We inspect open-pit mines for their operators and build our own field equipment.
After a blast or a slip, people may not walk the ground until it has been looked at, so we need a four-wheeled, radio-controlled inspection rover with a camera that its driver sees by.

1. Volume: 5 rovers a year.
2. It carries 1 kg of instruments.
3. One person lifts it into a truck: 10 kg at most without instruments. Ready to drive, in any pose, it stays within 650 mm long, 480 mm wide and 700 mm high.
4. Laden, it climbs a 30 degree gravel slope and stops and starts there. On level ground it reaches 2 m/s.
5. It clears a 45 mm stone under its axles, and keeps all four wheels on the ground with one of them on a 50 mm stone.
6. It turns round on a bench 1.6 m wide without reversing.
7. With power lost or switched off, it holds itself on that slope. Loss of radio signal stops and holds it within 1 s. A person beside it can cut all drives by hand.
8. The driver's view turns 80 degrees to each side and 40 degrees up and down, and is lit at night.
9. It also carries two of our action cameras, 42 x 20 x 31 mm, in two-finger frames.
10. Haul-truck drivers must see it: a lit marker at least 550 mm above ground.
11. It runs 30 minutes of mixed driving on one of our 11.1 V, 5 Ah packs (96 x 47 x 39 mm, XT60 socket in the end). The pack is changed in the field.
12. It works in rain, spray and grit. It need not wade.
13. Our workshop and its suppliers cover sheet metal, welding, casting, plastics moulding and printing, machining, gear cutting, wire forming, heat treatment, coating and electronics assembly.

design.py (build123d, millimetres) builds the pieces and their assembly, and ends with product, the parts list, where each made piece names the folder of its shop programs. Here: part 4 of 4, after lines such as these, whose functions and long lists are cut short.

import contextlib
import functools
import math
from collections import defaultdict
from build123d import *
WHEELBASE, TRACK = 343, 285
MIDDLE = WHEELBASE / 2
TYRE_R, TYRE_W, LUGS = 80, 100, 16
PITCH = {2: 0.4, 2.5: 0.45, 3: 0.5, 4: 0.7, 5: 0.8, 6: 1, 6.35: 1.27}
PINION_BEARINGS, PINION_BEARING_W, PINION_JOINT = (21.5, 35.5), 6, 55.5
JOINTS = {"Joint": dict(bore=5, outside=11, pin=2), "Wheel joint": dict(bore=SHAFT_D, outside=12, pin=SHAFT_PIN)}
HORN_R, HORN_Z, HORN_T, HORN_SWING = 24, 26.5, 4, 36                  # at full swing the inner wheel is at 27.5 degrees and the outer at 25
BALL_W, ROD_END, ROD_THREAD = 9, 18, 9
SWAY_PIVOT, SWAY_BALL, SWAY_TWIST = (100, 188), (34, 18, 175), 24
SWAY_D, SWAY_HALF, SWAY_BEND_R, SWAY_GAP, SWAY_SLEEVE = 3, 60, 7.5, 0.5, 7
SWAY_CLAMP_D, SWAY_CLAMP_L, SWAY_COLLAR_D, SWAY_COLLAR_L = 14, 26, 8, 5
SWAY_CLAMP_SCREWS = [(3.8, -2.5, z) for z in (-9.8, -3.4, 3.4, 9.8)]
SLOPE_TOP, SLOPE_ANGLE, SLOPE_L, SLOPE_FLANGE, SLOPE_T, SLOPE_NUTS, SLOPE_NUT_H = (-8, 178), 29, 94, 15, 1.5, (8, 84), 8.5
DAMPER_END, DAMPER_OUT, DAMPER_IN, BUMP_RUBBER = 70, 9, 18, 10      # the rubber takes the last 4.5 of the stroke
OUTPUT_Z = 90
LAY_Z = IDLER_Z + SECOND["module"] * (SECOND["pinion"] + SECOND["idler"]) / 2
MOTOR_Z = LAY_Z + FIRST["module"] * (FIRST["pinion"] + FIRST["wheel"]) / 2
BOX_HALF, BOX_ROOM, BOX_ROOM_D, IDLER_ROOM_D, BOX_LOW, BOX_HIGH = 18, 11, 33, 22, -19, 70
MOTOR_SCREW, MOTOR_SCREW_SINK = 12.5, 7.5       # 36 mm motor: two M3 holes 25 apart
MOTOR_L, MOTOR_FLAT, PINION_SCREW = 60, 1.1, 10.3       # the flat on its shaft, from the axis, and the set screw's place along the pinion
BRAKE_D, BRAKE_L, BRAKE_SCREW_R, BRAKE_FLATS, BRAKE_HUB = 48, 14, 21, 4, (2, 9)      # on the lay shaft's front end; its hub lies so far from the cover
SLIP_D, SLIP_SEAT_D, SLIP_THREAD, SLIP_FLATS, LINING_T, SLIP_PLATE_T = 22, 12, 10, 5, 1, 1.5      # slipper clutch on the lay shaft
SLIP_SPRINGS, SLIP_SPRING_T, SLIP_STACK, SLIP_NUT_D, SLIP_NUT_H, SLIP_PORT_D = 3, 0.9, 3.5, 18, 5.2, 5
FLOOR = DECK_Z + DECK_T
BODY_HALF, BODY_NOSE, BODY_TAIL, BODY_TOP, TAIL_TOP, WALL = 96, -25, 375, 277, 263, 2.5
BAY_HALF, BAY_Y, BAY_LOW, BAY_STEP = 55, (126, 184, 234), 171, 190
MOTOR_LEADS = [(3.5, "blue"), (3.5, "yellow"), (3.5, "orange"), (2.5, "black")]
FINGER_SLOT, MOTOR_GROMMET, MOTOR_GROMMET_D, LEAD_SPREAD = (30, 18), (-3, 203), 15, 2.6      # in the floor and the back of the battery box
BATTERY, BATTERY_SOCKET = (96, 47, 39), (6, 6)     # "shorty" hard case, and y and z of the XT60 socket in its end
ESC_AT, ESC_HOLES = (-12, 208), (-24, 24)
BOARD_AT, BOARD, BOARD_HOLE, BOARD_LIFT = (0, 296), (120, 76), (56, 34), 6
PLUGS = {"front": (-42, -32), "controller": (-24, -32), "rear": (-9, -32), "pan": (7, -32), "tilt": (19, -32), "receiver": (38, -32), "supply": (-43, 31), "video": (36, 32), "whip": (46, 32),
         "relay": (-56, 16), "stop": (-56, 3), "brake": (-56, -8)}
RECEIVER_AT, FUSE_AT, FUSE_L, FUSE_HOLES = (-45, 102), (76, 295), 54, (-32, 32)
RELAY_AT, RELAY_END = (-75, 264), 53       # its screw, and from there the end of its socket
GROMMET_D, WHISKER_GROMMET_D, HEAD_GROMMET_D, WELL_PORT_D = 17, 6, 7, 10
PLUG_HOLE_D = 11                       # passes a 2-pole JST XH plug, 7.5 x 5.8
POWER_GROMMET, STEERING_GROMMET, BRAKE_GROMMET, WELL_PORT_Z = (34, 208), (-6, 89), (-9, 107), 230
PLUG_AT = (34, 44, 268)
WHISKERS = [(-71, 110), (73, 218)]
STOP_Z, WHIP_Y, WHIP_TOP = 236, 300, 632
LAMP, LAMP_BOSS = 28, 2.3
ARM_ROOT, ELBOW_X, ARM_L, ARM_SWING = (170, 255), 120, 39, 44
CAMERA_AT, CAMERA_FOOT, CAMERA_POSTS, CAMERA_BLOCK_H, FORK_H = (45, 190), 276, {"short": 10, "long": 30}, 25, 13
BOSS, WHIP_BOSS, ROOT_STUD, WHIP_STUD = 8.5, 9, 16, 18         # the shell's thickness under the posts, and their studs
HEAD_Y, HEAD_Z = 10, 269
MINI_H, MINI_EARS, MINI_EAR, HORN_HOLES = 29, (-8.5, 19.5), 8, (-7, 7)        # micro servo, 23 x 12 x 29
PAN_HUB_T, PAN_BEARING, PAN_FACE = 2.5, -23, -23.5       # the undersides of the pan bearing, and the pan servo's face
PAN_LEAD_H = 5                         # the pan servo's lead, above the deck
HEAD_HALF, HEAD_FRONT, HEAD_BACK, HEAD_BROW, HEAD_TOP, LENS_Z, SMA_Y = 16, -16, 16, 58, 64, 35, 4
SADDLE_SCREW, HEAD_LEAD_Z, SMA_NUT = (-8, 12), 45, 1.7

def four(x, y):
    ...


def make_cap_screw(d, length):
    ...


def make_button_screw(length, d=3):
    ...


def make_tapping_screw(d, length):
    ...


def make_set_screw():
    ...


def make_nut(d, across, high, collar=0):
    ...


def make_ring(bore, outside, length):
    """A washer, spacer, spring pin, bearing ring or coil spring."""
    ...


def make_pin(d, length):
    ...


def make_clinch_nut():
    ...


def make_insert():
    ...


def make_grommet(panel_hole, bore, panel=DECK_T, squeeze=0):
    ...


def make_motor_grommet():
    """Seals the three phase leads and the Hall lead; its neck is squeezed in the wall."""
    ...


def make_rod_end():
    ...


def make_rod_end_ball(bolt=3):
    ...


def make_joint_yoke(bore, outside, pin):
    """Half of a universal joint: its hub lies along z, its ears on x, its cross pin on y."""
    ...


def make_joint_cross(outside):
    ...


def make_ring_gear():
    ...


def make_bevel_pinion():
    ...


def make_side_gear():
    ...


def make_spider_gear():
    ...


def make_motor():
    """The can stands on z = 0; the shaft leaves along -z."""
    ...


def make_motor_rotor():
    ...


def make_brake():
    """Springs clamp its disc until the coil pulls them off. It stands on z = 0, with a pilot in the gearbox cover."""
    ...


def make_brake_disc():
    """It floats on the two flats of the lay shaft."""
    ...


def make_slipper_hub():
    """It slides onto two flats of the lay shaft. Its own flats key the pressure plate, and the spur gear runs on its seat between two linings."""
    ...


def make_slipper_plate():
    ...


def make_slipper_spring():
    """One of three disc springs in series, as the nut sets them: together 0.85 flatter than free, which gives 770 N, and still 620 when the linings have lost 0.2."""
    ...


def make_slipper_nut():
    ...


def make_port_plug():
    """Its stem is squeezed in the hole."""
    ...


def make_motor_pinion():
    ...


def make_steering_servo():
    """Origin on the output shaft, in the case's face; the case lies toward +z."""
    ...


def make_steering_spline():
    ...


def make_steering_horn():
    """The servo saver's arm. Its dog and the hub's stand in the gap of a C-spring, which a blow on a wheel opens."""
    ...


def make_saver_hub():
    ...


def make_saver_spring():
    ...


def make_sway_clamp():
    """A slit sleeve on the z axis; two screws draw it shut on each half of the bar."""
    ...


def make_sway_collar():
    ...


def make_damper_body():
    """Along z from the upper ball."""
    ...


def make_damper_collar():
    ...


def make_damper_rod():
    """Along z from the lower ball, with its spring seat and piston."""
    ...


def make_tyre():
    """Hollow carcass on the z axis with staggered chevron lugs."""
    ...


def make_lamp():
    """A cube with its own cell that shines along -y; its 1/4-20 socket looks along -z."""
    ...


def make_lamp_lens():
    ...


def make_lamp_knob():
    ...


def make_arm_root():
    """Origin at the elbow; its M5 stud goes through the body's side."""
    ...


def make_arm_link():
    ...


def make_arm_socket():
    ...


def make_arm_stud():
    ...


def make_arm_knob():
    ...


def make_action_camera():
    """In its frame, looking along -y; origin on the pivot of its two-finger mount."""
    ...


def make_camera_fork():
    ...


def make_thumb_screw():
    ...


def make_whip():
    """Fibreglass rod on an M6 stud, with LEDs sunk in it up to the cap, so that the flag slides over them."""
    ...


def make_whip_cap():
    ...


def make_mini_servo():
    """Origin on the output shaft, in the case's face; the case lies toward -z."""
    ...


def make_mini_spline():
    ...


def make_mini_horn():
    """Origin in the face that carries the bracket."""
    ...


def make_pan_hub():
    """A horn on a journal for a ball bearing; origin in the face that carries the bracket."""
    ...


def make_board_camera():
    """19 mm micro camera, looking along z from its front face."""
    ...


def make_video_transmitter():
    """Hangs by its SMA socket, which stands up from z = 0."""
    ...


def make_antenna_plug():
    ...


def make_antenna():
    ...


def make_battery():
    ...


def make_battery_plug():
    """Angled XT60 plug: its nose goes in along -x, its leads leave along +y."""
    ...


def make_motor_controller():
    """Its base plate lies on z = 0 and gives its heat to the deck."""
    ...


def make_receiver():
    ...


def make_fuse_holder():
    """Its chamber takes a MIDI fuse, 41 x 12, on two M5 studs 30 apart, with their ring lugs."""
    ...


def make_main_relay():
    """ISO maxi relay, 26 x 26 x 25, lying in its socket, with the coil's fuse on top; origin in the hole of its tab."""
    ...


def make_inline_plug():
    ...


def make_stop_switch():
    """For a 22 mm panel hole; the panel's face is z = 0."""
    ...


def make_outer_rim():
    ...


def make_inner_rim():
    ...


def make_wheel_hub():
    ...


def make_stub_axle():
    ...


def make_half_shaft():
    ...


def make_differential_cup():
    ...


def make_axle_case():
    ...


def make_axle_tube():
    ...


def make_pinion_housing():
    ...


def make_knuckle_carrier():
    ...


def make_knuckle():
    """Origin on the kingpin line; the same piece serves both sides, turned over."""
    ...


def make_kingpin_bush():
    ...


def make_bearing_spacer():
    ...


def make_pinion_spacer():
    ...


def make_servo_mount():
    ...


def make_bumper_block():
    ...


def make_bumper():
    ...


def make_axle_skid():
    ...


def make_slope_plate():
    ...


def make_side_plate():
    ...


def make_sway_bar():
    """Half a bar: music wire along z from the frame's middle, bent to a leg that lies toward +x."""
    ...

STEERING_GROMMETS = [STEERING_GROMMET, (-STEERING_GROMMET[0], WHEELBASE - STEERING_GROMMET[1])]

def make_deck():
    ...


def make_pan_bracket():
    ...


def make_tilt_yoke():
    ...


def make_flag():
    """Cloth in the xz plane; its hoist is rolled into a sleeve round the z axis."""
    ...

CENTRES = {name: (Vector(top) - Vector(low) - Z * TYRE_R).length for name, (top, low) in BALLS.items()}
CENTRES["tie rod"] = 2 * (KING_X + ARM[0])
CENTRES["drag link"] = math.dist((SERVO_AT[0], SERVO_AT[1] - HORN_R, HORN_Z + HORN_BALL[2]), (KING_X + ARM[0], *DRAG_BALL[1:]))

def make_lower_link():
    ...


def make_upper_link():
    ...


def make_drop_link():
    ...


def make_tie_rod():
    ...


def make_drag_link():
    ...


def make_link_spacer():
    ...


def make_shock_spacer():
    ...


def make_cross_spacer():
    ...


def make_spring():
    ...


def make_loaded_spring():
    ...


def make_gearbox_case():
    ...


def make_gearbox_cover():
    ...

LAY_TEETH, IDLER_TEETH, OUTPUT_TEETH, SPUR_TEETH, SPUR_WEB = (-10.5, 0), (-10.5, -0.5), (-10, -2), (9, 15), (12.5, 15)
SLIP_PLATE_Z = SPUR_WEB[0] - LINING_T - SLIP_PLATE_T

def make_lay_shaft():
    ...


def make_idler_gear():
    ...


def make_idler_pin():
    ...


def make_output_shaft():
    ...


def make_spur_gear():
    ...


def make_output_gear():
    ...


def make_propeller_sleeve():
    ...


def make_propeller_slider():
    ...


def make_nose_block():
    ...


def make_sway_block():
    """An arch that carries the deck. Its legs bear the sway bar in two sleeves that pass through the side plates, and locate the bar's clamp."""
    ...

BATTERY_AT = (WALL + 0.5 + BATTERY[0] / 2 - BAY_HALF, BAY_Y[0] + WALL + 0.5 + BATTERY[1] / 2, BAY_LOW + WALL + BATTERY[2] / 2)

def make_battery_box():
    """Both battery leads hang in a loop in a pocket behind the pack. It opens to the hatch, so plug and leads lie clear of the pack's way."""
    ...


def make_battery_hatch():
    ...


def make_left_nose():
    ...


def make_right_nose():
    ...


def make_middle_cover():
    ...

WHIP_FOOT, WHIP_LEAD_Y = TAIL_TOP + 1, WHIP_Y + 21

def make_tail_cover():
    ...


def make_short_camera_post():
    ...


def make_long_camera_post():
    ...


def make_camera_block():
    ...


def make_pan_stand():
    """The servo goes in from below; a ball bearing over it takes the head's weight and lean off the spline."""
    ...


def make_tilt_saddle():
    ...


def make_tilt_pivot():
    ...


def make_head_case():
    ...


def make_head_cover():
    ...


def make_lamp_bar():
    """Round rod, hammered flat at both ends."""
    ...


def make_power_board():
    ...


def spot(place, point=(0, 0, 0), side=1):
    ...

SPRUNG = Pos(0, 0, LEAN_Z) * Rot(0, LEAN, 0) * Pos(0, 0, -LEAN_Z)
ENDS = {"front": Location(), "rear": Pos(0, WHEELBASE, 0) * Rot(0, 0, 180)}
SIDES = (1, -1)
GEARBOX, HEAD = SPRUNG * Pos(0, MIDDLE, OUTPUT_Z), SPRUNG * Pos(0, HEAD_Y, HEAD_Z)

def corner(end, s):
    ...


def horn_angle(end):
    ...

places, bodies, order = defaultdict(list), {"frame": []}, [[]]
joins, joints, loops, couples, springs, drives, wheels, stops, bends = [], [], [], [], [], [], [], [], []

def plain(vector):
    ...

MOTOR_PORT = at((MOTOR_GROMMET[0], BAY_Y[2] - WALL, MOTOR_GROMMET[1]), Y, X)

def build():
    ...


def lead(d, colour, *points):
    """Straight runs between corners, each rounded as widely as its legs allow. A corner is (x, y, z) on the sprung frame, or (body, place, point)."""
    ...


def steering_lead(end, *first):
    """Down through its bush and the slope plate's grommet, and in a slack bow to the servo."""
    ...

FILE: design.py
def wiring():
    def plug(name, high, dx=0):
        """From a plug on the board up to a height."""
        return [(BOARD_AT[0] + PLUGS[name][0] + dx, BOARD_AT[1] + PLUGS[name][1], z) for z in (FLOOR + BOARD_LIFT + 1.6, high)]

    def through_deck(dx, dy, *heights):
        return [(POWER_GROMMET[0] + dx, POWER_GROMMET[1] + dy, z) for z in heights]

    def into_well(x, dz, *places):
        return [(x, y, WELL_PORT_Z + dz) for y in places]

    def relay(dx, z, *places):
        """From the end of the relay's socket, rearward."""
        return [(RELAY_AT[0] + dx, y, z) for y in (RELAY_AT[1] + RELAY_END, *places)]

    def motor_lead(k, d, colour):
        """Straight through its hole in the grommet, over the sway bar's clamp and down to the can; the upper pair swings wider."""
        x, _, z = spot(MOTOR_PORT, (*four(LEAD_SPREAD, LEAD_SPREAD)[k], 0))
        bar, wide = WHEELBASE - SWAY_PIVOT[0], 4.5 * (z > MOTOR_GROMMET[1])
        return lead(d, colour, (x, 225, z), (x, bar, z), *[(x, bar + 11 + wide, high) for high in (z, 180)], (x, bar + 6 + wide, OUTPUT_Z + MOTOR_Z + math.sqrt(18 ** 2 - x * x)))

    def battery_lead(dx, x, y):
        """From the plug down into the pocket, and along its floor to where it rises: 40 of slack."""
        u, v, z = Vector(BATTERY_AT) + (BATTERY[0] / 2, *BATTERY_SOCKET) + (4.5 + dx, 12, 1)
        return [(u, v, z), (u, v + 12, z), (u, v + 12, BAY_LOW + WALL + 2.2), (x, y, BAY_LOW + WALL + 2.2)]

    def brake_lead():
        """Down through the deck, behind the sway bar, and under the battery box."""
        x, y = BRAKE_GROMMET
        coil, rim = MIDDLE - BOX_HALF - BRAKE_L + 4, OUTPUT_Z + LAY_Z + math.sqrt(BRAKE_D ** 2 / 4 - x * x)
        return [(x, *p) for p in ((y, 226), (y, FLOOR + 2), (y, 210), (y, 200), (120, 186), (120, 163), (coil, 163), (coil, rim))]

    head, bracket = (lambda *p: ("head", HEAD, p)), (lambda *p: ("pan bracket", HEAD, p))
    fuse = lambda *places: [(FUSE_AT[0], FUSE_AT[1] + y, 229) for y in places]
    return [
        lead(4, "red", *battery_lead(2.1, 37.5, 206), *through_deck(3.5, -2, FLOOR, 229), *fuse(-52, -FUSE_L / 2)),
        lead(4, "red", *fuse(FUSE_L / 2, 52), (40, 347, 220), (-40, 347, 220), *relay(-6, 222, 347)[::-1]),
        lead(4, "red", *relay(6, 236, 343), (-30, 343, 238), (-26, 310, 251), (-10, 270, 252), *through_deck(-3, -2, 254, FLOOR, 201), (8, 206, 201)),
        lead(4, "black", *battery_lead(-2.1, 29.5, 199.6), (29.5, 199.6, 201), (8, 196, 201)),
        lead(4, "red", *relay(8, 226, 360), (BOARD_AT[0] + PLUGS["supply"][0] + 3.6, 360, 248), *plug("supply", 248, 3.6)[::-1]),
        lead(4, "black", (8, 212, 201), *through_deck(-2, 4, 201, FLOOR, 248), (-14, 262, 246), (-42, 296, 247), *plug("supply", 247, -3.6)[::-1]),
        lead(3, "grey", *relay(-8, 236, 337), (-60, 337, 246), *plug("relay", 246)[::-1]),
        lead(3, "yellow", (0, BODY_TAIL - 34, 239), (0, 326, 239), (26, 308, 239), (26, 280, 240), (-28, 280, 240), *plug("stop", 240)[::-1]),      # slack, so that the tail cover lifts off
        lead(2, "black", *plug("brake", 240), (-56, 258, 240), (-50, 230, 226), *brake_lead()),
        lead(2, "grey", (8, 222, 204), (37, 225, 204), *through_deck(3, 4, 204, 226), (37, 232, 226), (-24, 235, 226), *plug("controller", 238)[::-1]),
        *[motor_lead(k, *kind) for k, kind in enumerate(MOTOR_LEADS)],
        steering_lead("front", *plug("front", 240), (-42, 230, 232), (-12, 150, 232), (*STEERING_GROMMETS[0], 232)),
        steering_lead("rear", *plug("rear", 244), (*STEERING_GROMMETS[1], 244)),
        lead(3.5, "grey", *plug("receiver", 240), (52, 225, 243), (46, 180, 244), (-45, 160, 242), *[(RECEIVER_AT[0], RECEIVER_AT[1] + 14, z) for z in (242, FLOOR + 8)]),
        lead(4, "black", *plug("video", 247), (56, 240, 251), (56, 170, 251), *into_well(0.5, 1.2, 100, 64, 49), (36, 52, 240), (66, 44, 284), (50, 42, 297), (12, 50, 290), head(0, 40, HEAD_LEAD_Z), head(0, HEAD_BACK - 3, HEAD_LEAD_Z)),
        lead(2, "red", *plug("tilt", 238), (19, 222, 234), (19, 150, 228), *into_well(0.5, -2.4, 90, 50), (*PLUG_AT[:2], 228), (*PLUG_AT[:2], PLUG_AT[2] - 13)),
        lead(2, "black", (*PLUG_AT[:2], PLUG_AT[2] + 14), (*PLUG_AT[:2], PLUG_AT[2] + 22), (16, 44, 288), bracket(-9, 40, -2), bracket(-9, 28, 0), bracket(-9, 17, 0)),
        lead(2, "white", *plug("pan", 238), (-4, 240, 234), (-4, 150, 228), *into_well(-2.2, -1.4, 90, 56), (-12, 38, 232), (-13, 20, 251), (-23, 7, 249), (-18, 7, 232), *[(x, HEAD_Y + y, FLOOR + PAN_LEAD_H) for x, y in ((-18, -3), (-18, 35), (0, 35), (0, 17))]),
        lead(3, "black", *plug("whip", 244), (66, 345, 244), (56, 365, 244), (22, 365, 244), (22, WHIP_LEAD_Y, 244), *[(0, WHIP_LEAD_Y, z) for z in (244, 258, 266, 278)], (0, WHIP_Y + 7, 278)),      # slack likewise
        lead(1.6, "black", head(1, HEAD_BACK - 3, HEAD_LEAD_Z), head(1, 6, HEAD_LEAD_Z), head(1, 6, HEAD_TOP - 9)),
        lead(1.6, "black", head(-1, HEAD_BACK - 3, HEAD_LEAD_Z), head(-1, 7, HEAD_LEAD_Z), head(-1, 1, 41.5), head(-1, -4, 41.5)),
        lead(1.2, "yellow", head(4, -4, 41.5), head(4, 1, 41.5), head(4, 1, HEAD_TOP - 9)),
        lead(2, "black", (-59, 96, 226), (WHISKERS[0][0], 96, 226), (*WHISKERS[0], 226), (*WHISKERS[0], 206), (-56, 108, 176)),
        lead(2, "black", (-31, 112, 222), (20, 112, 222), (66, 172, 225), (*WHISKERS[1], 225), (*WHISKERS[1], FLOOR + 2), (*WHISKERS[1], 166))]


# ================================================================ what the pieces are
RED = "#b3163a plastic"
ROD_END_UNIT, STEERING_END_UNIT, JOINT_UNIT = "ball rod end M4, 3 mm bore", "ball rod end M4, 4 mm bore", "universal joint 11 x 27, 5 mm bores"
WHEEL_JOINT_UNIT = "hardened universal joint 12 x 27, 6 mm bores, 6 N m"
MOTOR_UNIT = "waterproof sensored brushless motor 3660 with a flatted shaft, 1500 rpm/V, 11.1 V 280 W"
BRAKE_UNIT = "enclosed spring-applied brake 48 x 14, 0.62 N m, 6000 rpm, 85 J a stop, coil 12 V 6 W that releases from three quarters of that voltage"
SERVO_UNIT, MINI_UNIT = "waterproof low-profile servo 40 x 20 x 27, 11.1 V for a 3S pack direct, 3.4 N m, limited to 3.5 A, 25-tooth spline", "waterproof metal-gear micro servo 23 x 12 x 29, 5 V 0.4 N m"
SAVER_UNIT = "heavy-duty servo horn with sprung saver, 25 teeth, 24 mm arm, gives above 3.5 N m"
DAMPER_UNIT, LAMP_UNIT = "oil damper 10 mm bore, 27 mm stroke, with bump rubber", "LED cube lamp 3 W with its own cell, 1/4-20 socket"
ARM_UNIT, ANTENNA_UNIT = "articulating arm, outer link with ball head and 1/4-20 stud", "video antenna 5.8 GHz, SMA plug"


def male(d, start, end, pitch=None):
    return {"male": True, "d": d, "pitch": pitch or PITCH[d], "from": list(start), "to": list(end)}


def female(*thread):
    return {**male(*thread), "male": False}


def made(folder, material, finish, **more):
    return {"folder": folder, "material": material, "finish": finish, **more}


def bought(name, material, finish, grams, *threads):
    return {"bought": name, "material": material, "finish": finish, "grams": grams, **({"threads": list(threads)} if threads else {})}


def link_threads(name):
    return [male(4, (0, 0, z - s * 1.5), (0, 0, z - s * ROD_THREAD)) for z, s in ((ROD_END, 1), (CENTRES[name] - ROD_END, -1))]


def all_of(name, piece):
    return [place * piece for place in places[name]]


if __name__ == "__main__":
    build()
    assembly = Compound(children=[
        *all_of("Outer rim", make_outer_rim()),  # Outer rim
        *all_of("Inner rim", make_inner_rim()),  # Inner rim
        *all_of("Wheel hub", make_wheel_hub()),  # Wheel hub
        *all_of("Stub axle", make_stub_axle()),  # Stub axle
        *all_of("Half shaft", make_half_shaft()),  # Half shaft
        *all_of("Differential cup", make_differential_cup()),  # Differential cup
        *all_of("Axle case", make_axle_case()),  # Axle case
        *all_of("Axle tube", make_axle_tube()),  # Axle tube
        *all_of("Pinion housing", make_pinion_housing()),  # Pinion housing
        *all_of("Knuckle carrier", make_knuckle_carrier()),  # Knuckle carrier
        *all_of("Knuckle", make_knuckle()),  # Knuckle
        *all_of("Kingpin bush", make_kingpin_bush()),  # Kingpin bush
        *all_of("Bearing spacer", make_bearing_spacer()),  # Bearing spacer
        *all_of("Pinion spacer", make_pinion_spacer()),  # Pinion spacer
        *all_of("Servo mount", make_servo_mount()),  # Servo mount
        *all_of("Bumper block", make_bumper_block()),  # Bumper block
        *all_of("Bumper", make_bumper()),  # Bumper
        *all_of("Axle skid", make_axle_skid()),  # Axle skid
        *all_of("Slope plate", make_slope_plate()),  # Slope plate
        *all_of("Side plate", make_side_plate()),  # Side plate
        *all_of("Sway bar", make_sway_bar()),  # Sway bar
        *all_of("Deck", make_deck()),  # Deck
        *all_of("Lower link", make_lower_link()),  # Lower link
        *all_of("Upper link", make_upper_link()),  # Upper link
        *all_of("Drop link", make_drop_link()),  # Drop link
        *all_of("Tie rod", make_tie_rod()),  # Tie rod
        *all_of("Drag link", make_drag_link()),  # Drag link
        *all_of("Link spacer", make_link_spacer()),  # Link spacer
        *all_of("Shock spacer", make_shock_spacer()),  # Shock spacer
        *all_of("Cross spacer", make_cross_spacer()),  # Cross spacer
        *all_of("Spring", make_spring()),  # Spring
        *all_of("Loaded spring", make_loaded_spring()),  # Loaded spring
        *all_of("Gearbox case", make_gearbox_case()),  # Gearbox case
        *all_of("Gearbox cover", make_gearbox_cover()),  # Gearbox cover
        *all_of("Lay shaft", make_lay_shaft()),  # Lay shaft
        *all_of("Idler gear", make_idler_gear()),  # Idler gear
        *all_of("Idler pin", make_idler_pin()),  # Idler pin
        *all_of("Output shaft", make_output_shaft()),  # Output shaft
        *all_of("Spur gear", make_spur_gear()),  # Spur gear
        *all_of("Output gear", make_output_gear()),  # Output gear
        *all_of("Propeller sleeve", make_propeller_sleeve()),  # Propeller sleeve
        *all_of("Propeller slider", make_propeller_slider()),  # Propeller slider
        *all_of("Nose block", make_nose_block()),  # Nose block
        *all_of("Sway block", make_sway_block()),  # Sway block
        *all_of("Battery box", make_battery_box()),  # Battery box
        *all_of("Battery hatch", make_battery_hatch()),  # Battery hatch
        *all_of("Left nose", make_left_nose()),  # Left nose
        *all_of("Right nose", make_right_nose()),  # Right nose
        *all_of("Middle cover", make_middle_cover()),  # Middle cover
        *all_of("Tail cover", make_tail_cover()),  # Tail cover
        *all_of("Short camera post", make_short_camera_post()),  # Short camera post
        *all_of("Long camera post", make_long_camera_post()),  # Long camera post
        *all_of("Camera block", make_camera_block()),  # Camera block
        *all_of("Flag", make_flag()),  # Flag
        *all_of("Pan stand", make_pan_stand()),  # Pan stand
        *all_of("Pan bracket", make_pan_bracket()),  # Pan bracket
        *all_of("Tilt saddle", make_tilt_saddle()),  # Tilt saddle
        *all_of("Tilt yoke", make_tilt_yoke()),  # Tilt yoke
        *all_of("Tilt pivot", make_tilt_pivot()),  # Tilt pivot
        *all_of("Head case", make_head_case()),  # Head case
        *all_of("Head cover", make_head_cover()),  # Head cover
        *all_of("Lamp bar", make_lamp_bar()),  # Lamp bar
        *all_of("Power board", make_power_board()),  # Power board
        *all_of("Tyre", make_tyre()),  # Tyre
        *all_of("Rod end", make_rod_end()),  # Rod end
        *all_of("Rod end ball", make_rod_end_ball()),  # Rod end ball
        *all_of("Steering end", make_rod_end()),  # Steering end
        *all_of("Steering end ball", make_rod_end_ball(4)),  # Steering end ball
        *all_of("Joint yoke", make_joint_yoke(**JOINTS["Joint"])),  # Joint yoke
        *all_of("Joint cross", make_joint_cross(JOINTS["Joint"]["outside"])),  # Joint cross
        *all_of("Wheel joint yoke", make_joint_yoke(**JOINTS["Wheel joint"])),  # Wheel joint yoke
        *all_of("Wheel joint cross", make_joint_cross(JOINTS["Wheel joint"]["outside"])),  # Wheel joint cross
        *all_of("Ring gear", make_ring_gear()),  # Ring gear
        *all_of("Bevel pinion", make_bevel_pinion()),  # Bevel pinion
        *all_of("Side gear", make_side_gear()),  # Side gear
        *all_of("Spider gear", make_spider_gear()),  # Spider gear
        *all_of("Motor", make_motor()),  # Motor
        *all_of("Motor rotor", make_motor_rotor()),  # Motor rotor
        *all_of("Motor pinion", make_motor_pinion()),  # Motor pinion
        *all_of("Brake", make_brake()),  # Brake
        *all_of("Brake disc", make_brake_disc()),  # Brake disc
        *all_of("Slipper hub", make_slipper_hub()),  # Slipper hub
        *all_of("Slipper lining", make_ring(SLIP_SEAT_D + 0.2, SLIP_D, LINING_T)),  # Slipper lining
        *all_of("Slipper plate", make_slipper_plate()),  # Slipper plate
        *all_of("Slipper spring", make_slipper_spring()),  # Slipper spring
        *all_of("Slipper nut", make_slipper_nut()),  # Slipper nut
        *all_of("Port plug", make_port_plug()),  # Port plug
        *all_of("Steering servo", make_steering_servo()),  # Steering servo
        *all_of("Steering spline", make_steering_spline()),  # Steering spline
        *all_of("Steering horn", make_steering_horn()),  # Steering horn
        *all_of("Saver hub", make_saver_hub()),  # Saver hub
        *all_of("Saver spring", make_saver_spring()),  # Saver spring
        *all_of("Sway clamp", make_sway_clamp()),  # Sway clamp
        *all_of("Sway collar", make_sway_collar()),  # Sway collar
        *all_of("Damper body", make_damper_body()),  # Damper body
        *all_of("Damper rod", make_damper_rod()),  # Damper rod
        *all_of("Bump rubber", make_ring(3, 10, BUMP_RUBBER)),  # Bump rubber
        *all_of("Damper collar", make_damper_collar()),  # Damper collar
        *all_of("Battery", make_battery()),  # Battery
        *all_of("Motor controller", make_motor_controller()),  # Motor controller
        *all_of("Receiver", make_receiver()),  # Receiver
        *all_of("Fuse holder", make_fuse_holder()),  # Fuse holder
        *all_of("Main relay", make_main_relay()),  # Main relay
        *all_of("Stop switch", make_stop_switch()),  # Stop switch
        *all_of("Stop switch nut", make_nut(22, 26, 3)),  # Stop switch nut
        *all_of("Whisker grommet", make_grommet(WHISKER_GROMMET_D, 2)),  # Whisker grommet
        *all_of("Grommet", make_grommet(GROMMET_D, 14)),  # Grommet
        *all_of("Lead bush", make_grommet(GROMMET_D, 2.5)),  # Lead bush
        *all_of("Well bush", make_grommet(WELL_PORT_D, 7, WALL)),  # Well bush
        *all_of("Head grommet", make_grommet(HEAD_GROMMET_D, 4)),  # Head grommet
        *all_of("Whip grommet", make_grommet(PLUG_HOLE_D, 3)),  # Whip grommet
        *all_of("Brake grommet", make_grommet(PLUG_HOLE_D, 2)),  # Brake grommet
        *all_of("Slope grommet", make_grommet(WHISKER_GROMMET_D, 2.5, SLOPE_T)),  # Slope grommet
        *all_of("Motor grommet", make_motor_grommet()),  # Motor grommet
        *all_of("Spring pin 2x10", make_ring(1.2, 2, 10)),  # Spring pin 2x10
        *all_of("Spring pin 2.5x12", make_ring(1.5, 2.5, 12)),  # Spring pin 2.5x12
        *all_of("Coiled pin 2.5x10", make_ring(1.5, 2.5, 10)),  # Coiled pin 2.5x10
        *all_of("Coiled pin 2.5x14", make_ring(1.5, 2.5, 14)),  # Coiled pin 2.5x14
        *all_of("Dowel 2.5x10", make_pin(2.5, 10)),  # Dowel 2.5x10
        *all_of("Dowel 2.5x24", make_pin(2.5, 24)),  # Dowel 2.5x24
        *all_of("Socket nut", make_nut(6.35, 8, SMA_NUT)),  # Socket nut
        *all_of("Battery plug", make_battery_plug()),  # Battery plug
        *all_of("Lamp", make_lamp()),  # Lamp
        *all_of("Lamp lens", make_lamp_lens()),  # Lamp lens
        *all_of("Lamp knob", make_lamp_knob()),  # Lamp knob
        *all_of("Arm root", make_arm_root()),  # Arm root
        *all_of("Arm link", make_arm_link()),  # Arm link
        *all_of("Arm socket", make_arm_socket()),  # Arm socket
        *all_of("Arm stud", make_arm_stud()),  # Arm stud
        *all_of("Arm knob", make_arm_knob()),  # Arm knob
        *all_of("Action camera", make_action_camera()),  # Action camera
        *all_of("Camera fork", make_camera_fork()),  # Camera fork
        *all_of("Thumb screw", make_thumb_screw()),  # Thumb screw
        *all_of("Whip", make_whip()),  # Whip
        *all_of("Whip cap", make_whip_cap()),  # Whip cap
        *all_of("Inline plug", make_inline_plug()),  # Inline plug
        *all_of("Mini servo", make_mini_servo()),  # Mini servo
        *all_of("Mini spline", make_mini_spline()),  # Mini spline
        *all_of("Mini horn", make_mini_horn()),  # Mini horn
        *all_of("Pan hub", make_pan_hub()),  # Pan hub
        *all_of("Board camera", make_board_camera()),  # Board camera
        *all_of("Video transmitter", make_video_transmitter()),  # Video transmitter
        *all_of("Antenna plug", make_antenna_plug()),  # Antenna plug
        *all_of("Antenna", make_antenna()),  # Antenna
        *all_of("Cap screw M2x4", make_cap_screw(2, 4)),  # Cap screw M2x4
        *all_of("Cap screw M2x6", make_cap_screw(2, 6)),  # Cap screw M2x6
        *all_of("Cap screw M2x8", make_cap_screw(2, 8)),  # Cap screw M2x8
        *all_of("Cap screw M2x10", make_cap_screw(2, 10)),  # Cap screw M2x10
        *all_of("Cap screw M3x8", make_cap_screw(3, 8)),  # Cap screw M3x8
        *all_of("Cap screw M3x10", make_cap_screw(3, 10)),  # Cap screw M3x10
        *all_of("Cap screw M3x20", make_cap_screw(3, 20)),  # Cap screw M3x20
        *all_of("Cap screw M3x22", make_cap_screw(3, 22)),  # Cap screw M3x22
        *all_of("Cap screw M3x25", make_cap_screw(3, 25)),  # Cap screw M3x25
        *all_of("Cap screw M3x30", make_cap_screw(3, 30)),  # Cap screw M3x30
        *all_of("Cap screw M3x35", make_cap_screw(3, 35)),  # Cap screw M3x35
        *all_of("Cap screw M3x40", make_cap_screw(3, 40)),  # Cap screw M3x40
        *all_of("Cap screw M4x20", make_cap_screw(4, 20)),  # Cap screw M4x20
        *all_of("Cap screw M4x30", make_cap_screw(4, 30)),  # Cap screw M4x30
        *all_of("Cap screw M5x50", make_cap_screw(5, 50)),  # Cap screw M5x50
        *all_of("Cap screw M5x70", make_cap_screw(5, 70)),  # Cap screw M5x70
        *all_of("Button screw M3x6", make_button_screw(6)),  # Button screw M3x6
        *all_of("Button screw M3x8", make_button_screw(8)),  # Button screw M3x8
        *all_of("Button screw M3x10", make_button_screw(10)),  # Button screw M3x10
        *all_of("Button screw M4x12", make_button_screw(12, 4)),  # Button screw M4x12
        *all_of("Tapping screw 2.2x6.5", make_tapping_screw(2.2, 6.5)),  # Tapping screw 2.2x6.5
        *all_of("Tapping screw 2.9x9.5", make_tapping_screw(2.9, 9.5)),  # Tapping screw 2.9x9.5
        *all_of("Tapping screw 2.9x16", make_tapping_screw(2.9, 16)),  # Tapping screw 2.9x16
        *all_of("Set screw M3x4", make_set_screw()),  # Set screw M3x4
        *all_of("Lock nut M3", make_nut(3, 5.5, 2.4, 1.6)),  # Lock nut M3
        *all_of("Lock nut M6", make_nut(6, 10, 5.2, 1.8)),  # Lock nut M6
        *all_of("Lock nut M5", make_nut(5, 8, 4.7, 1.5)),  # Lock nut M5
        *all_of("Washer M5", make_ring(5.3, 10, 1)),  # Washer M5
        *all_of("Insert M3x5", make_insert()),  # Insert M3x5
        *all_of("Washer M6", make_ring(6.4, 12, 1.6)),  # Washer M6
        *all_of("Clinch nut M3", make_clinch_nut()),  # Clinch nut M3
        *all_of("Stud M3x22", make_pin(3, 22)),  # Stud M3x22
        *all_of("Standoff M3x8", make_ring(3, 4.2, 8)),  # Standoff M3x8
        *all_of("Bearing 685 inner", make_ring(5, 6.9, 5)),  # Bearing 685 inner
        *all_of("Bearing 685 outer", make_ring(7.3, 11, 5)),  # Bearing 685 outer
        *all_of("Bearing 686 inner", make_ring(6, 8.2, 5)),  # Bearing 686 inner
        *all_of("Bearing 686 outer", make_ring(8.6, 13, 5)),  # Bearing 686 outer
        *all_of("Bearing 626 inner", make_ring(6, 10.2, PINION_BEARING_W)),  # Bearing 626 inner
        *all_of("Bearing 626 outer", make_ring(10.6, 19, PINION_BEARING_W)),  # Bearing 626 outer
        *all_of("Bearing 688 inner", make_ring(8, 10.6, 5)),  # Bearing 688 inner
        *all_of("Bearing 688 outer", make_ring(11.0, 16, 5)),  # Bearing 688 outer
        *all_of("Bearing 6800 inner", make_ring(10, 12.9, 5)),  # Bearing 6800 inner
        *all_of("Bearing 6800 outer", make_ring(13.3, 19, 5)),  # Bearing 6800 outer
    ])

    pieces = {
        "Outer rim": made("outer_rim", "aluminium 6061-T6", "aluminium"),
        "Inner rim": made("inner_rim", "aluminium 6061-T6", "aluminium"),
        "Wheel hub": made("wheel_hub", "aluminium 6061-T6", "aluminium"),
        "Stub axle": made("stub_axle", "alloy steel 42CrMo4", "blackened steel"),
        "Half shaft": made("half_shaft", "alloy steel 42CrMo4", "blackened steel"),
        "Differential cup": made("differential_cup", "alloy steel 42CrMo4", "steel"),
        "Axle case": made("axle_case", "aluminium 6061-T6", "aluminium"),
        "Axle tube": made("axle_tube", "aluminium 6061-T6", "aluminium"),
        "Pinion housing": made("pinion_housing", "aluminium 6061-T6", "aluminium"),
        "Knuckle carrier": made("knuckle_carrier", "aluminium 6061-T6", "aluminium"),
        "Knuckle": made("knuckle", "aluminium 6061-T6", "aluminium"),
        "Kingpin bush": made("kingpin_bush", "phosphor bronze", "bronze"),
        "Bearing spacer": made("bearing_spacer", "stainless steel 303", "stainless steel"),
        "Pinion spacer": made("pinion_spacer", "stainless steel 303", "stainless steel"),
        "Servo mount": made("servo_mount", "aluminium 6061-T6", "aluminium"),
        "Bumper block": made("bumper_block", "aluminium 6061-T6", "aluminium"),
        "Bumper": made("bumper", "aluminium 6063-T6", "aluminium"),
        "Axle skid": made("axle_skid", "aluminium 5052-H32", "aluminium"),
        "Slope plate": made("slope_plate", "aluminium 5052-H32", "aluminium"),
        "Side plate": made("side_plate", "aluminium 6061-T6", "aluminium"),
        "Sway bar": made("sway_bar", "spring steel", "blackened steel", flexible=True),
        "Deck": made("deck", "aluminium 5052-H32", "aluminium"),
        "Lower link": made("lower_link", "aluminium 7075-T6", "aluminium", threads=link_threads("lower link")),
        "Upper link": made("upper_link", "aluminium 7075-T6", "aluminium", threads=link_threads("upper link")),
        "Drop link": made("drop_link", "stainless steel 303", "stainless steel", threads=link_threads("drop link")),
        "Tie rod": made("tie_rod", "stainless steel 303", "stainless steel", threads=link_threads("tie rod")),
        "Drag link": made("drag_link", "stainless steel 303", "stainless steel", threads=link_threads("drag link")),
        "Link spacer": made("link_spacer", "aluminium 6061-T6", "aluminium"),
        "Shock spacer": made("shock_spacer", "aluminium 6061-T6", "aluminium"),
        "Cross spacer": made("cross_spacer", "aluminium 6061-T6", "aluminium"),
        "Spring": made("spring", "spring steel", "#a8201c paint"),
        "Loaded spring": made("loaded_spring", "spring steel", "#a8201c paint"),
        "Gearbox case": made("gearbox_case", "aluminium 6061-T6", "aluminium"),
        "Gearbox cover": made("gearbox_cover", "aluminium 6061-T6", "aluminium"),
        "Lay shaft": made("lay_shaft", "alloy steel 42CrMo4", "steel"),
        "Idler gear": made("idler_gear", "alloy steel 42CrMo4", "steel"),
        "Idler pin": made("idler_pin", "alloy steel 42CrMo4", "steel"),

        "Output shaft": made("output_shaft", "alloy steel 42CrMo4", "steel"),
        "Spur gear": made("spur_gear", "alloy steel 42CrMo4", "steel"),
        "Output gear": made("output_gear", "alloy steel 42CrMo4", "steel"),
        "Propeller sleeve": made("propeller_sleeve", "alloy steel 42CrMo4", "blackened steel"),
        "Propeller slider": made("propeller_slider", "alloy steel 42CrMo4", "blackened steel"),
        "Nose block": made("nose_block", "PA12", "#7d8088 plastic"),
        "Sway block": made("sway_block", "PA12", "black plastic"),
        "Battery box": made("battery_box", "PA12", RED),
        "Battery hatch": made("battery_hatch", "PA12", RED),
        "Left nose": made("left_nose", "PA12", RED),
        "Right nose": made("right_nose", "PA12", RED),
        "Middle cover": made("middle_cover", "PA12", "white plastic"),
        "Tail cover": made("tail_cover", "PA12", "white plastic"),
        "Short camera post": made("short_camera_post", "aluminium 6061-T6", "black paint"),
        "Long camera post": made("long_camera_post", "aluminium 6061-T6", "black paint"),
        "Camera block": made("camera_block", "PA12", RED),
        "Flag": made("flag", "fabric", "#ff5a46 plastic"),
        "Pan stand": made("pan_stand", "PA12", "black plastic"),
        "Pan bracket": made("pan_bracket", "aluminium 5052-H32", "aluminium"),
        "Tilt saddle": made("tilt_saddle", "PA12", RED),
        "Tilt yoke": made("tilt_yoke", "aluminium 5052-H32", "aluminium"),
        "Tilt pivot": made("tilt_pivot", "phosphor bronze", "bronze"),
        "Head case": made("head_case", "PA12", RED),
        "Head cover": made("head_cover", "PA12", RED),
        "Lamp bar": made("lamp_bar", "aluminium 6061-T6", "black paint"),
        "Power board": made("power_board", "FR4", "green plastic"),
        "Tyre": bought("monster-truck tyre 160 x 100 for a 2.6 inch rim, with foam insert", "rubber NR", "black rubber", 310),
        "Rod end": bought(ROD_END_UNIT, "PA6", "black plastic", 0.9, female(4, (ROD_END, 0, 0), (ROD_END - ROD_THREAD - 0.5, 0, 0))),
        "Rod end ball": bought(ROD_END_UNIT, "stainless steel 304", "stainless steel", 1.7),
        "Steering end": bought(STEERING_END_UNIT, "PA6", "black plastic", 0.9, female(4, (ROD_END, 0, 0), (ROD_END - ROD_THREAD - 0.5, 0, 0))),
        "Steering end ball": bought(STEERING_END_UNIT, "stainless steel 304", "stainless steel", 1.7),
        "Joint yoke": bought(JOINT_UNIT, "steel C45", "blackened steel", 4.7),
        "Joint cross": bought(JOINT_UNIT, "steel C45", "steel", 1.6),
        "Wheel joint yoke": bought(WHEEL_JOINT_UNIT, "alloy steel 42CrMo4", "blackened steel", 5.5),
        "Wheel joint cross": bought(WHEEL_JOINT_UNIT, "alloy steel 42CrMo4", "steel", 1.7),
        "Ring gear": bought("bevel ring gear, module 1, 39 teeth, hardened", "case-hardening steel 16MnCr5", "steel", 45),
        "Bevel pinion": bought("bevel pinion shaft, module 1, 13 teeth, hardened", "case-hardening steel 16MnCr5", "steel", 12),
        "Side gear": bought("differential side bevel gear with hub, module 0.8, 16 teeth, 6 mm bore with two flats, hardened", "case-hardening steel 16MnCr5", "steel", 3.6),
        "Spider gear": bought("differential spider bevel gear, module 0.8, 10 teeth, hardened", "case-hardening steel 16MnCr5", "steel", 1),
        "Motor": bought(MOTOR_UNIT, "aluminium 6061-T6", "#23324f paint", 190, *[female(3, (x, 0, 0), (x, 0, 5)) for x in (-MOTOR_SCREW, MOTOR_SCREW)]),
        "Motor rotor": bought(MOTOR_UNIT, "steel C45", "steel", 65),
        "Motor pinion": bought("pinion gear, module 0.5, 13 teeth, 3.175 bore, hardened", "steel C45", "steel", 4, female(3, (5.6, 0, PINION_SCREW), (1.6, 0, PINION_SCREW))),
        "Brake": bought(BRAKE_UNIT, "steel C45", "zinc steel", 125),
        "Brake disc": bought(BRAKE_UNIT, "steel C45", "steel", 12),
        "Slipper hub": bought("hub of a slipper clutch 22 mm, 0.3 to 1.5 N m, 6 mm bore with two flats", "alloy steel 42CrMo4", "steel", 12, male(SLIP_THREAD, (0, 0, SLIP_PLATE_Z), (0, 0, LAY_TEETH[1]), 0.75)),
        "Slipper lining": bought("wet friction lining 22 x 12 x 1 of a slipper clutch", "phosphor bronze", "bronze", 2),
        "Slipper plate": bought("keyed pressure plate 22 mm of a slipper clutch, hardened", "steel C45", "steel", 3),
        "Slipper spring": bought("disc spring DIN 2093 20 x 10.2 x 0.9, 1.45 high when free", "spring steel", "blackened steel", 1.6),
        "Slipper nut": bought("self-locking slotted nut M10x0.75, 18 x 5.2", "steel C45", "zinc steel", 6, female(SLIP_THREAD, (0, 0, 0), (0, 0, SLIP_NUT_H), 0.75)),
        "Port plug": bought("push-in blanking plug for a 5 mm hole", "rubber NBR", "black rubber", 0.2),
        "Steering servo": bought(SERVO_UNIT, "aluminium 6061-T6", "#8c1c28 paint", 62),
        "Steering spline": bought(SERVO_UNIT, "steel C45", "steel", 4, female(3, (0, 0, -4), (0, 0, 2))),
        "Steering horn": bought(SAVER_UNIT, "aluminium 6061-T6", "aluminium", 5, female(4, (HORN_R, 0, 0), (HORN_R, 0, HORN_T))),
        "Saver hub": bought(SAVER_UNIT, "aluminium 7075-T6", "aluminium", 2),
        "Saver spring": bought(SAVER_UNIT, "spring steel", "blackened steel", 4),
        "Sway clamp": bought("rigid clamp coupling 14 x 26, 3 mm bores, for four M3 screws, 4 N m", "steel C45", "blackened steel", 24, *[female(3, (x, 0.4, z), (x, 5.5, z)) for x, _, z in SWAY_CLAMP_SCREWS]),
        "Sway collar": bought("shaft collar 3 x 8 x 5 for an M3 set screw", "steel C45", "zinc steel", 1.5, female(3, (SWAY_COLLAR_D / 2, 0, SWAY_COLLAR_L / 2), (SWAY_D / 2, 0, SWAY_COLLAR_L / 2))),
        "Damper body": bought(DAMPER_UNIT, "aluminium 6061-T6", "aluminium", 16, male(4, (0, 0, ROD_END), (0, 0, ROD_END - ROD_THREAD)), male(14, (0, 0, 25), (0, 0, 44), 1)),
        "Damper rod": bought(DAMPER_UNIT, "stainless steel 304", "stainless steel", 9, male(4, (0, 0, ROD_END), (0, 0, ROD_END - ROD_THREAD))),
        "Bump rubber": bought(DAMPER_UNIT, "rubber NBR", "black rubber", 0.8),
        "Damper collar": bought("spring preload collar M14x1", "aluminium 6061-T6", "black paint", 2, female(14, (0, 0, -4), (0, 0, 2), 1)),
        "Battery": bought("lithium-polymer pack 3S 11.1 V 5 Ah 50C, hard case, with protection board, thermistor and XT60 socket", "PC", "black plastic", 330),
        "Motor controller": bought("waterproof sensored brushless motor controller 3S 60 A with drag brake, failsafe and low-voltage cut-off", "aluminium 6061-T6", "black paint", 70, *[female(3, (x, 0, 0), (x, 0, 4)) for x in ESC_HOLES]),
        "Receiver": bought("waterproof radio receiver 2.4 GHz, 8 channels, 5 V 0.3 W, with failsafe", "ABS", "black plastic", 16),
        "Fuse holder": bought("MIDI fuse holder with 50 A 32 V fuse", "PA6-GF30", "black plastic", 45, *[female(3, (0, y, 0), (0, y, 4)) for y in FUSE_HOLES]),
        "Main relay": bought("sealed power relay 12 V 70 A with coil diode, in a socket with a 2 A blade fuse for the coils", "PA6-GF30", "black plastic", 55),
        "Stop switch": bought("emergency stop switch 22 mm, latching, normally closed, 3 A 24 V, IP65", "PA6-GF30", "red plastic", 40, male(22, (0, 0, 0), (0, 0, -12), 1)),
        "Stop switch nut": bought("panel nut M22x1", "PA6", "black plastic", 1, female(22, (0, 0, 0), (0, 0, 3), 1)),
        "Whisker grommet": bought("cable grommet 2 x 6 x 2", "rubber EPDM", "black rubber", 0.3),
        "Grommet": bought("cable grommet 14 x 17 x 2", "rubber EPDM", "black rubber", 1),
        "Lead bush": bought("split strain-relief grommet 2.5 x 17 x 2", "rubber EPDM", "black rubber", 1.6),
        "Well bush": bought("split cable grommet 7 x 10 x 2.5", "rubber EPDM", "black rubber", 0.5),
        "Head grommet": bought("strain-relief grommet 4 x 7 x 2", "rubber EPDM", "black rubber", 0.3),
        "Whip grommet": bought("split sealing grommet 3 x 11 x 2", "rubber EPDM", "black rubber", 0.8),
        "Brake grommet": bought("split strain-relief grommet 2 x 11 x 2", "rubber EPDM", "black rubber", 0.8),
        "Slope grommet": bought("split strain-relief grommet 2.5 x 6 x 1.5", "rubber EPDM", "black rubber", 0.3),
        "Motor grommet": bought("split sealing grommet 15 x 2.5 for four leads", "rubber EPDM", "black rubber", 1.4),
        "Spring pin 2x10": bought("slotted spring pin ISO 8752 2 x 10", "spring steel", "blackened steel", 0.15),
        "Spring pin 2.5x12": bought("slotted spring pin ISO 8752 2.5 x 12", "spring steel", "blackened steel", 0.3),
        "Coiled pin 2.5x10": bought("heavy coiled spring pin ISO 8748 2.5 x 10", "spring steel", "blackened steel", 0.25),
        "Coiled pin 2.5x14": bought("heavy coiled spring pin ISO 8748 2.5 x 14", "spring steel", "blackened steel", 0.35),
        "Dowel 2.5x10": bought("hardened dowel pin ISO 8734 2.5 m6 x 10", "bearing steel 100Cr6", "steel", 0.4),
        "Dowel 2.5x24": bought("hardened dowel pin ISO 8734 2.5 m6 x 24", "bearing steel 100Cr6", "steel", 0.9),
        "Socket nut": bought("SMA panel nut 1/4-36", "brass C360", "brass", 0.3, female(6.35, (0, 0, 0), (0, 0, SMA_NUT), 0.706)),
        "Battery plug": bought("angled XT60 plug, 60 A", "PA6", "yellow plastic", 7),
        "Lamp": bought(LAMP_UNIT, "aluminium 6061-T6", "black paint", 42, female(6.35, (0, 0, -LAMP / 2 - LAMP_BOSS), (0, 0, 7 - LAMP / 2 - LAMP_BOSS))),
        "Lamp lens": bought(LAMP_UNIT, "PC", "#f6f4d2 plastic", 1),
        "Lamp knob": bought("thumb screw 1/4-20 x 8", "aluminium 6061-T6", "black paint", 4, male(6.35, (0, 0, 0), (0, 0, -8))),
        "Arm root": bought("articulating arm, inner link with M5 stud", "aluminium 6061-T6", "black paint", 9, male(5, (BODY_HALF - ELBOW_X, 0, 0), (BODY_HALF - ELBOW_X - ROOT_STUD, 0, 0))),
        "Arm link": bought(ARM_UNIT, "aluminium 6061-T6", "black paint", 9, female(4, (0, 0, 8), (0, 0, 20)), male(4, (ARM_L - 10, 0, 20), (ARM_L - 5, 0, 20))),
        "Arm socket": bought(ARM_UNIT, "aluminium 6061-T6", "chrome", 3, female(4, (-10, 0, 0), (-4.2, 0, 0))),
        "Arm stud": bought(ARM_UNIT, "steel C45", "blackened steel", 4, male(6.35, (0, 0, 18), (0, 0, 24))),
        "Arm knob": bought("wing screw M4x25", "PA6", "black plastic", 5, male(4, (0, 0, 0), (0, 0, -25))),
        "Action camera": bought("action camera with its own cell, in a two-finger frame", "PC", "black plastic", 75),
        "Camera fork": bought("three-finger camera adapter, M5", "aluminium 6061-T6", "black paint", 12, female(5, (-4.5, 0, 0), (-10.5, 0, 0)), female(5, (0, 0, -FORK_H), (0, 0, 6.2 - FORK_H))),
        "Thumb screw": bought("camera thumb screw M5x18", "PA6", "black plastic", 6, male(5, (0, 0, 0), (0, 0, -18))),
        "Whip": bought("LED safety whip 12 V 3 W, 370 long, lit up to its cap, M6 stud", "PC", "#e4e6f4 plastic", 38, male(6, (0, 0, 0), (0, 0, -WHIP_STUD))),
        "Whip cap": bought("vinyl end cap 8 x 20", "PVC", "black plastic", 1),
        "Inline plug": bought("keyed in-line plug, 3 poles, 2 A", "PA6", "#c9a27a plastic", 4),
        "Mini servo": bought(MINI_UNIT, "ABS", "black plastic", 17),
        "Mini spline": bought(MINI_UNIT, "brass C360", "brass", 1, female(2, (0, 0, 3), (0, 0, -3))),
        "Mini horn": bought("micro servo horn, two arms, 20 mm", "aluminium 6061-T6", "aluminium", 1, *[female(2, (0, y, 0), (0, y, -3)) for y in HORN_HOLES]),
        "Pan hub": bought("micro servo horn with an 8 mm journal, two arms, 20 mm", "aluminium 6061-T6", "aluminium", 2, *[female(2, (0, y, 0), (0, y, -PAN_HUB_T)) for y in HORN_HOLES]),
        "Board camera": bought("micro video camera 19 mm, 12 V 1 W", "ABS", "black plastic", 8, *[female(2, (9.5 * s, 0, -6), (5.5 * s, 0, -6)) for s in SIDES]),
        "Video transmitter": bought("video transmitter 5.8 GHz, 12 V 1.5 W, SMA socket", "aluminium 6061-T6", "black paint", 8, male(6.35, (0, 0, 0), (0, 0, 11), 0.706)),
        "Antenna plug": bought(ANTENNA_UNIT, "brass C360", "dark grey paint", 5, female(6.35, (0, 0, 0), (0, 0, 7.8), 0.706)),
        "Antenna": bought(ANTENNA_UNIT, "ABS", RED, 8),
        "Cap screw M2x4": {"bought": "ISO4762 M2x4"},
        "Cap screw M2x6": {"bought": "ISO4762 M2x6"},
        "Cap screw M2x8": {"bought": "ISO4762 M2x8"},
        "Cap screw M2x10": {"bought": "ISO4762 M2x10"},
        "Cap screw M3x8": {"bought": "ISO4762 M3x8"},
        "Cap screw M3x10": {"bought": "ISO4762 M3x10"},
        "Cap screw M3x20": {"bought": "ISO4762 M3x20"},
        "Cap screw M3x22": {"bought": "ISO4762 M3x22"},
        "Cap screw M3x25": {"bought": "ISO4762 M3x25"},
        "Cap screw M3x30": {"bought": "ISO4762 M3x30"},
        "Cap screw M3x35": {"bought": "ISO4762 M3x35"},
        "Cap screw M3x40": {"bought": "ISO4762 M3x40"},
        "Cap screw M4x20": {"bought": "ISO4762 M4x20"},
        "Cap screw M4x30": {"bought": "ISO4762 M4x30"},
        "Cap screw M5x50": {"bought": "ISO4762 M5x50"},
        "Cap screw M5x70": {"bought": "ISO4762 M5x70"},
        "Button screw M3x6": {"bought": "ISO7380 M3x6"},
        "Button screw M3x8": {"bought": "ISO7380 M3x8"},
        "Button screw M3x10": {"bought": "ISO7380 M3x10"},
        "Button screw M4x12": {"bought": "ISO7380 M4x12"},
        "Tapping screw 2.2x6.5": {"bought": "TAPPING 2.2x6.5"},
        "Tapping screw 2.9x9.5": {"bought": "TAPPING 2.9x9.5"},
        "Tapping screw 2.9x16": {"bought": "TAPPING 2.9x16"},
        "Set screw M3x4": {"bought": "ISO4026 M3x4"},
        "Lock nut M3": {"bought": "ISO10511 M3"},
        "Lock nut M6": {"bought": "ISO7040 M6"},
        "Lock nut M5": {"bought": "ISO7040 M5"},
        "Washer M5": {"bought": "ISO7089 M5"},
        "Insert M3x5": {"bought": "INSERT M3x5"},
        "Washer M6": {"bought": "ISO7089 M6"},
        "Clinch nut M3": {"bought": "CLINCH M3"},
        "Stud M3x22": {"bought": "STUD M3x22"},
        "Standoff M3x8": {"bought": "STANDOFF M3x8"},
        "Bearing 685 inner": {"bought": "BEARING 685"},
        "Bearing 685 outer": {"bought": "BEARING 685"},
        "Bearing 686 inner": {"bought": "BEARING 686"},
        "Bearing 686 outer": {"bought": "BEARING 686"},
        "Bearing 626 inner": {"bought": "BEARING 626"},
        "Bearing 626 outer": {"bought": "BEARING 626"},
        "Bearing 688 inner": {"bought": "BEARING 688"},
        "Bearing 688 outer": {"bought": "BEARING 688"},
        "Bearing 6800 inner": {"bought": "BEARING 6800"},
        "Bearing 6800 outer": {"bought": "BEARING 6800"},
    }

    def stance(front, rear):
        return {"front steering": front, "rear steering": rear, **{f"{corner(end, s)} shock": 0 for end in ENDS for s in SIDES}}

    straight, turning = stance(*[round(-horn_angle(end), 1) for end in ENDS]), stance(-50, 50)
    product = {
        "name": "Four-wheeled mine inspection rover",
        "yearly": 5,
        "pieces": pieces,
        "bodies": bodies,
        "joins": joins,
        "joints": joints,
        "loops": loops,
        "couples": couples,
        "springs": springs,
        "stops": stops,
        "bends": bends,
        "drives": drives,
        "rolls": {"along": [0, -1, 0], "wheels": wheels},
        "tools": [{"on": "Deck-1", "at": plain(spot(SPRUNG, (0, MIDDLE, FLOOR))), "payload_kg": 1}],
        # Supply: 3S pack 11.1 V -> slow 50 A fuse -> 70 A main relay -> motor controller and power board, all on 12 AWG leads.
        #   11.1 V 0.7 A  ahead of the relay's contact, 2 A fuse in its socket -> board -> stop switch -> relay coil and brake coil, each on its own plug.
        #                 So the stop switch cuts every drive and lets the springs set the brake; a blown fuse or a tripped pack does the same.
        #                 The brake coil returns through a transistor on the board, which a microcontroller turns on only while the driver asks for motion.
        #                 The brake sets after 1 s at neutral, with the radio's switch at "park", 0.5 s after loss of signal, and at 9.9 V, ahead of the
        #                 motor controller's cut-off; it stays set for 3 s after switching on. While it is set, the motor controller is sent neutral.
        #                 With the switch at "free" the brake is off and the motor at neutral, to push the rover or set its slipper clutch.
        #   11.1 V 60 A   motor controller -> three phase leads and the Hall lead -> motor; its drag brake slows the rover
        #                 The board has a tilt sensor, and the Hall signal reaches it in the controller's lead: it holds descents to 2 m/s, and those beyond 15 degrees to 0.5 m/s.
        #   11.1 V 2 x 3.5 A  power board, behind its 10 A fuse -> front and rear steering servo, which take the pack's voltage; a 5 A fuse and one lead each
        #   5 V 2 A       power board -> receiver, pan servo, and tilt servo through the in-line plug
        #   11.1 V 2 x 1 A power board, each behind a resettable fuse: filtered -> head lead -> camera and video transmitter; unfiltered -> whip
        # The receiver's six signals reach the servos, the motor controller and the brake through the board. Lamps and action cameras have their own cells.
        "cables": wiring(),
        "order": order[0],
        "show": [
            {"move": straight, "seconds": 0.5},
            {"move": {**straight, "roll": round(2 * math.pi * TYRE_R, 2)}, "seconds": 2.5, "steady": True},
            {"move": turning, "seconds": 0.75},
            {"move": {**turning, "pan": 80, "tilt": 25}, "seconds": 1},
            {"move": {**turning, "pan": -60, "tilt": -15}, "seconds": 1.25}],
        "spec": {"grams": 7000, "volts": 11.1},
    }
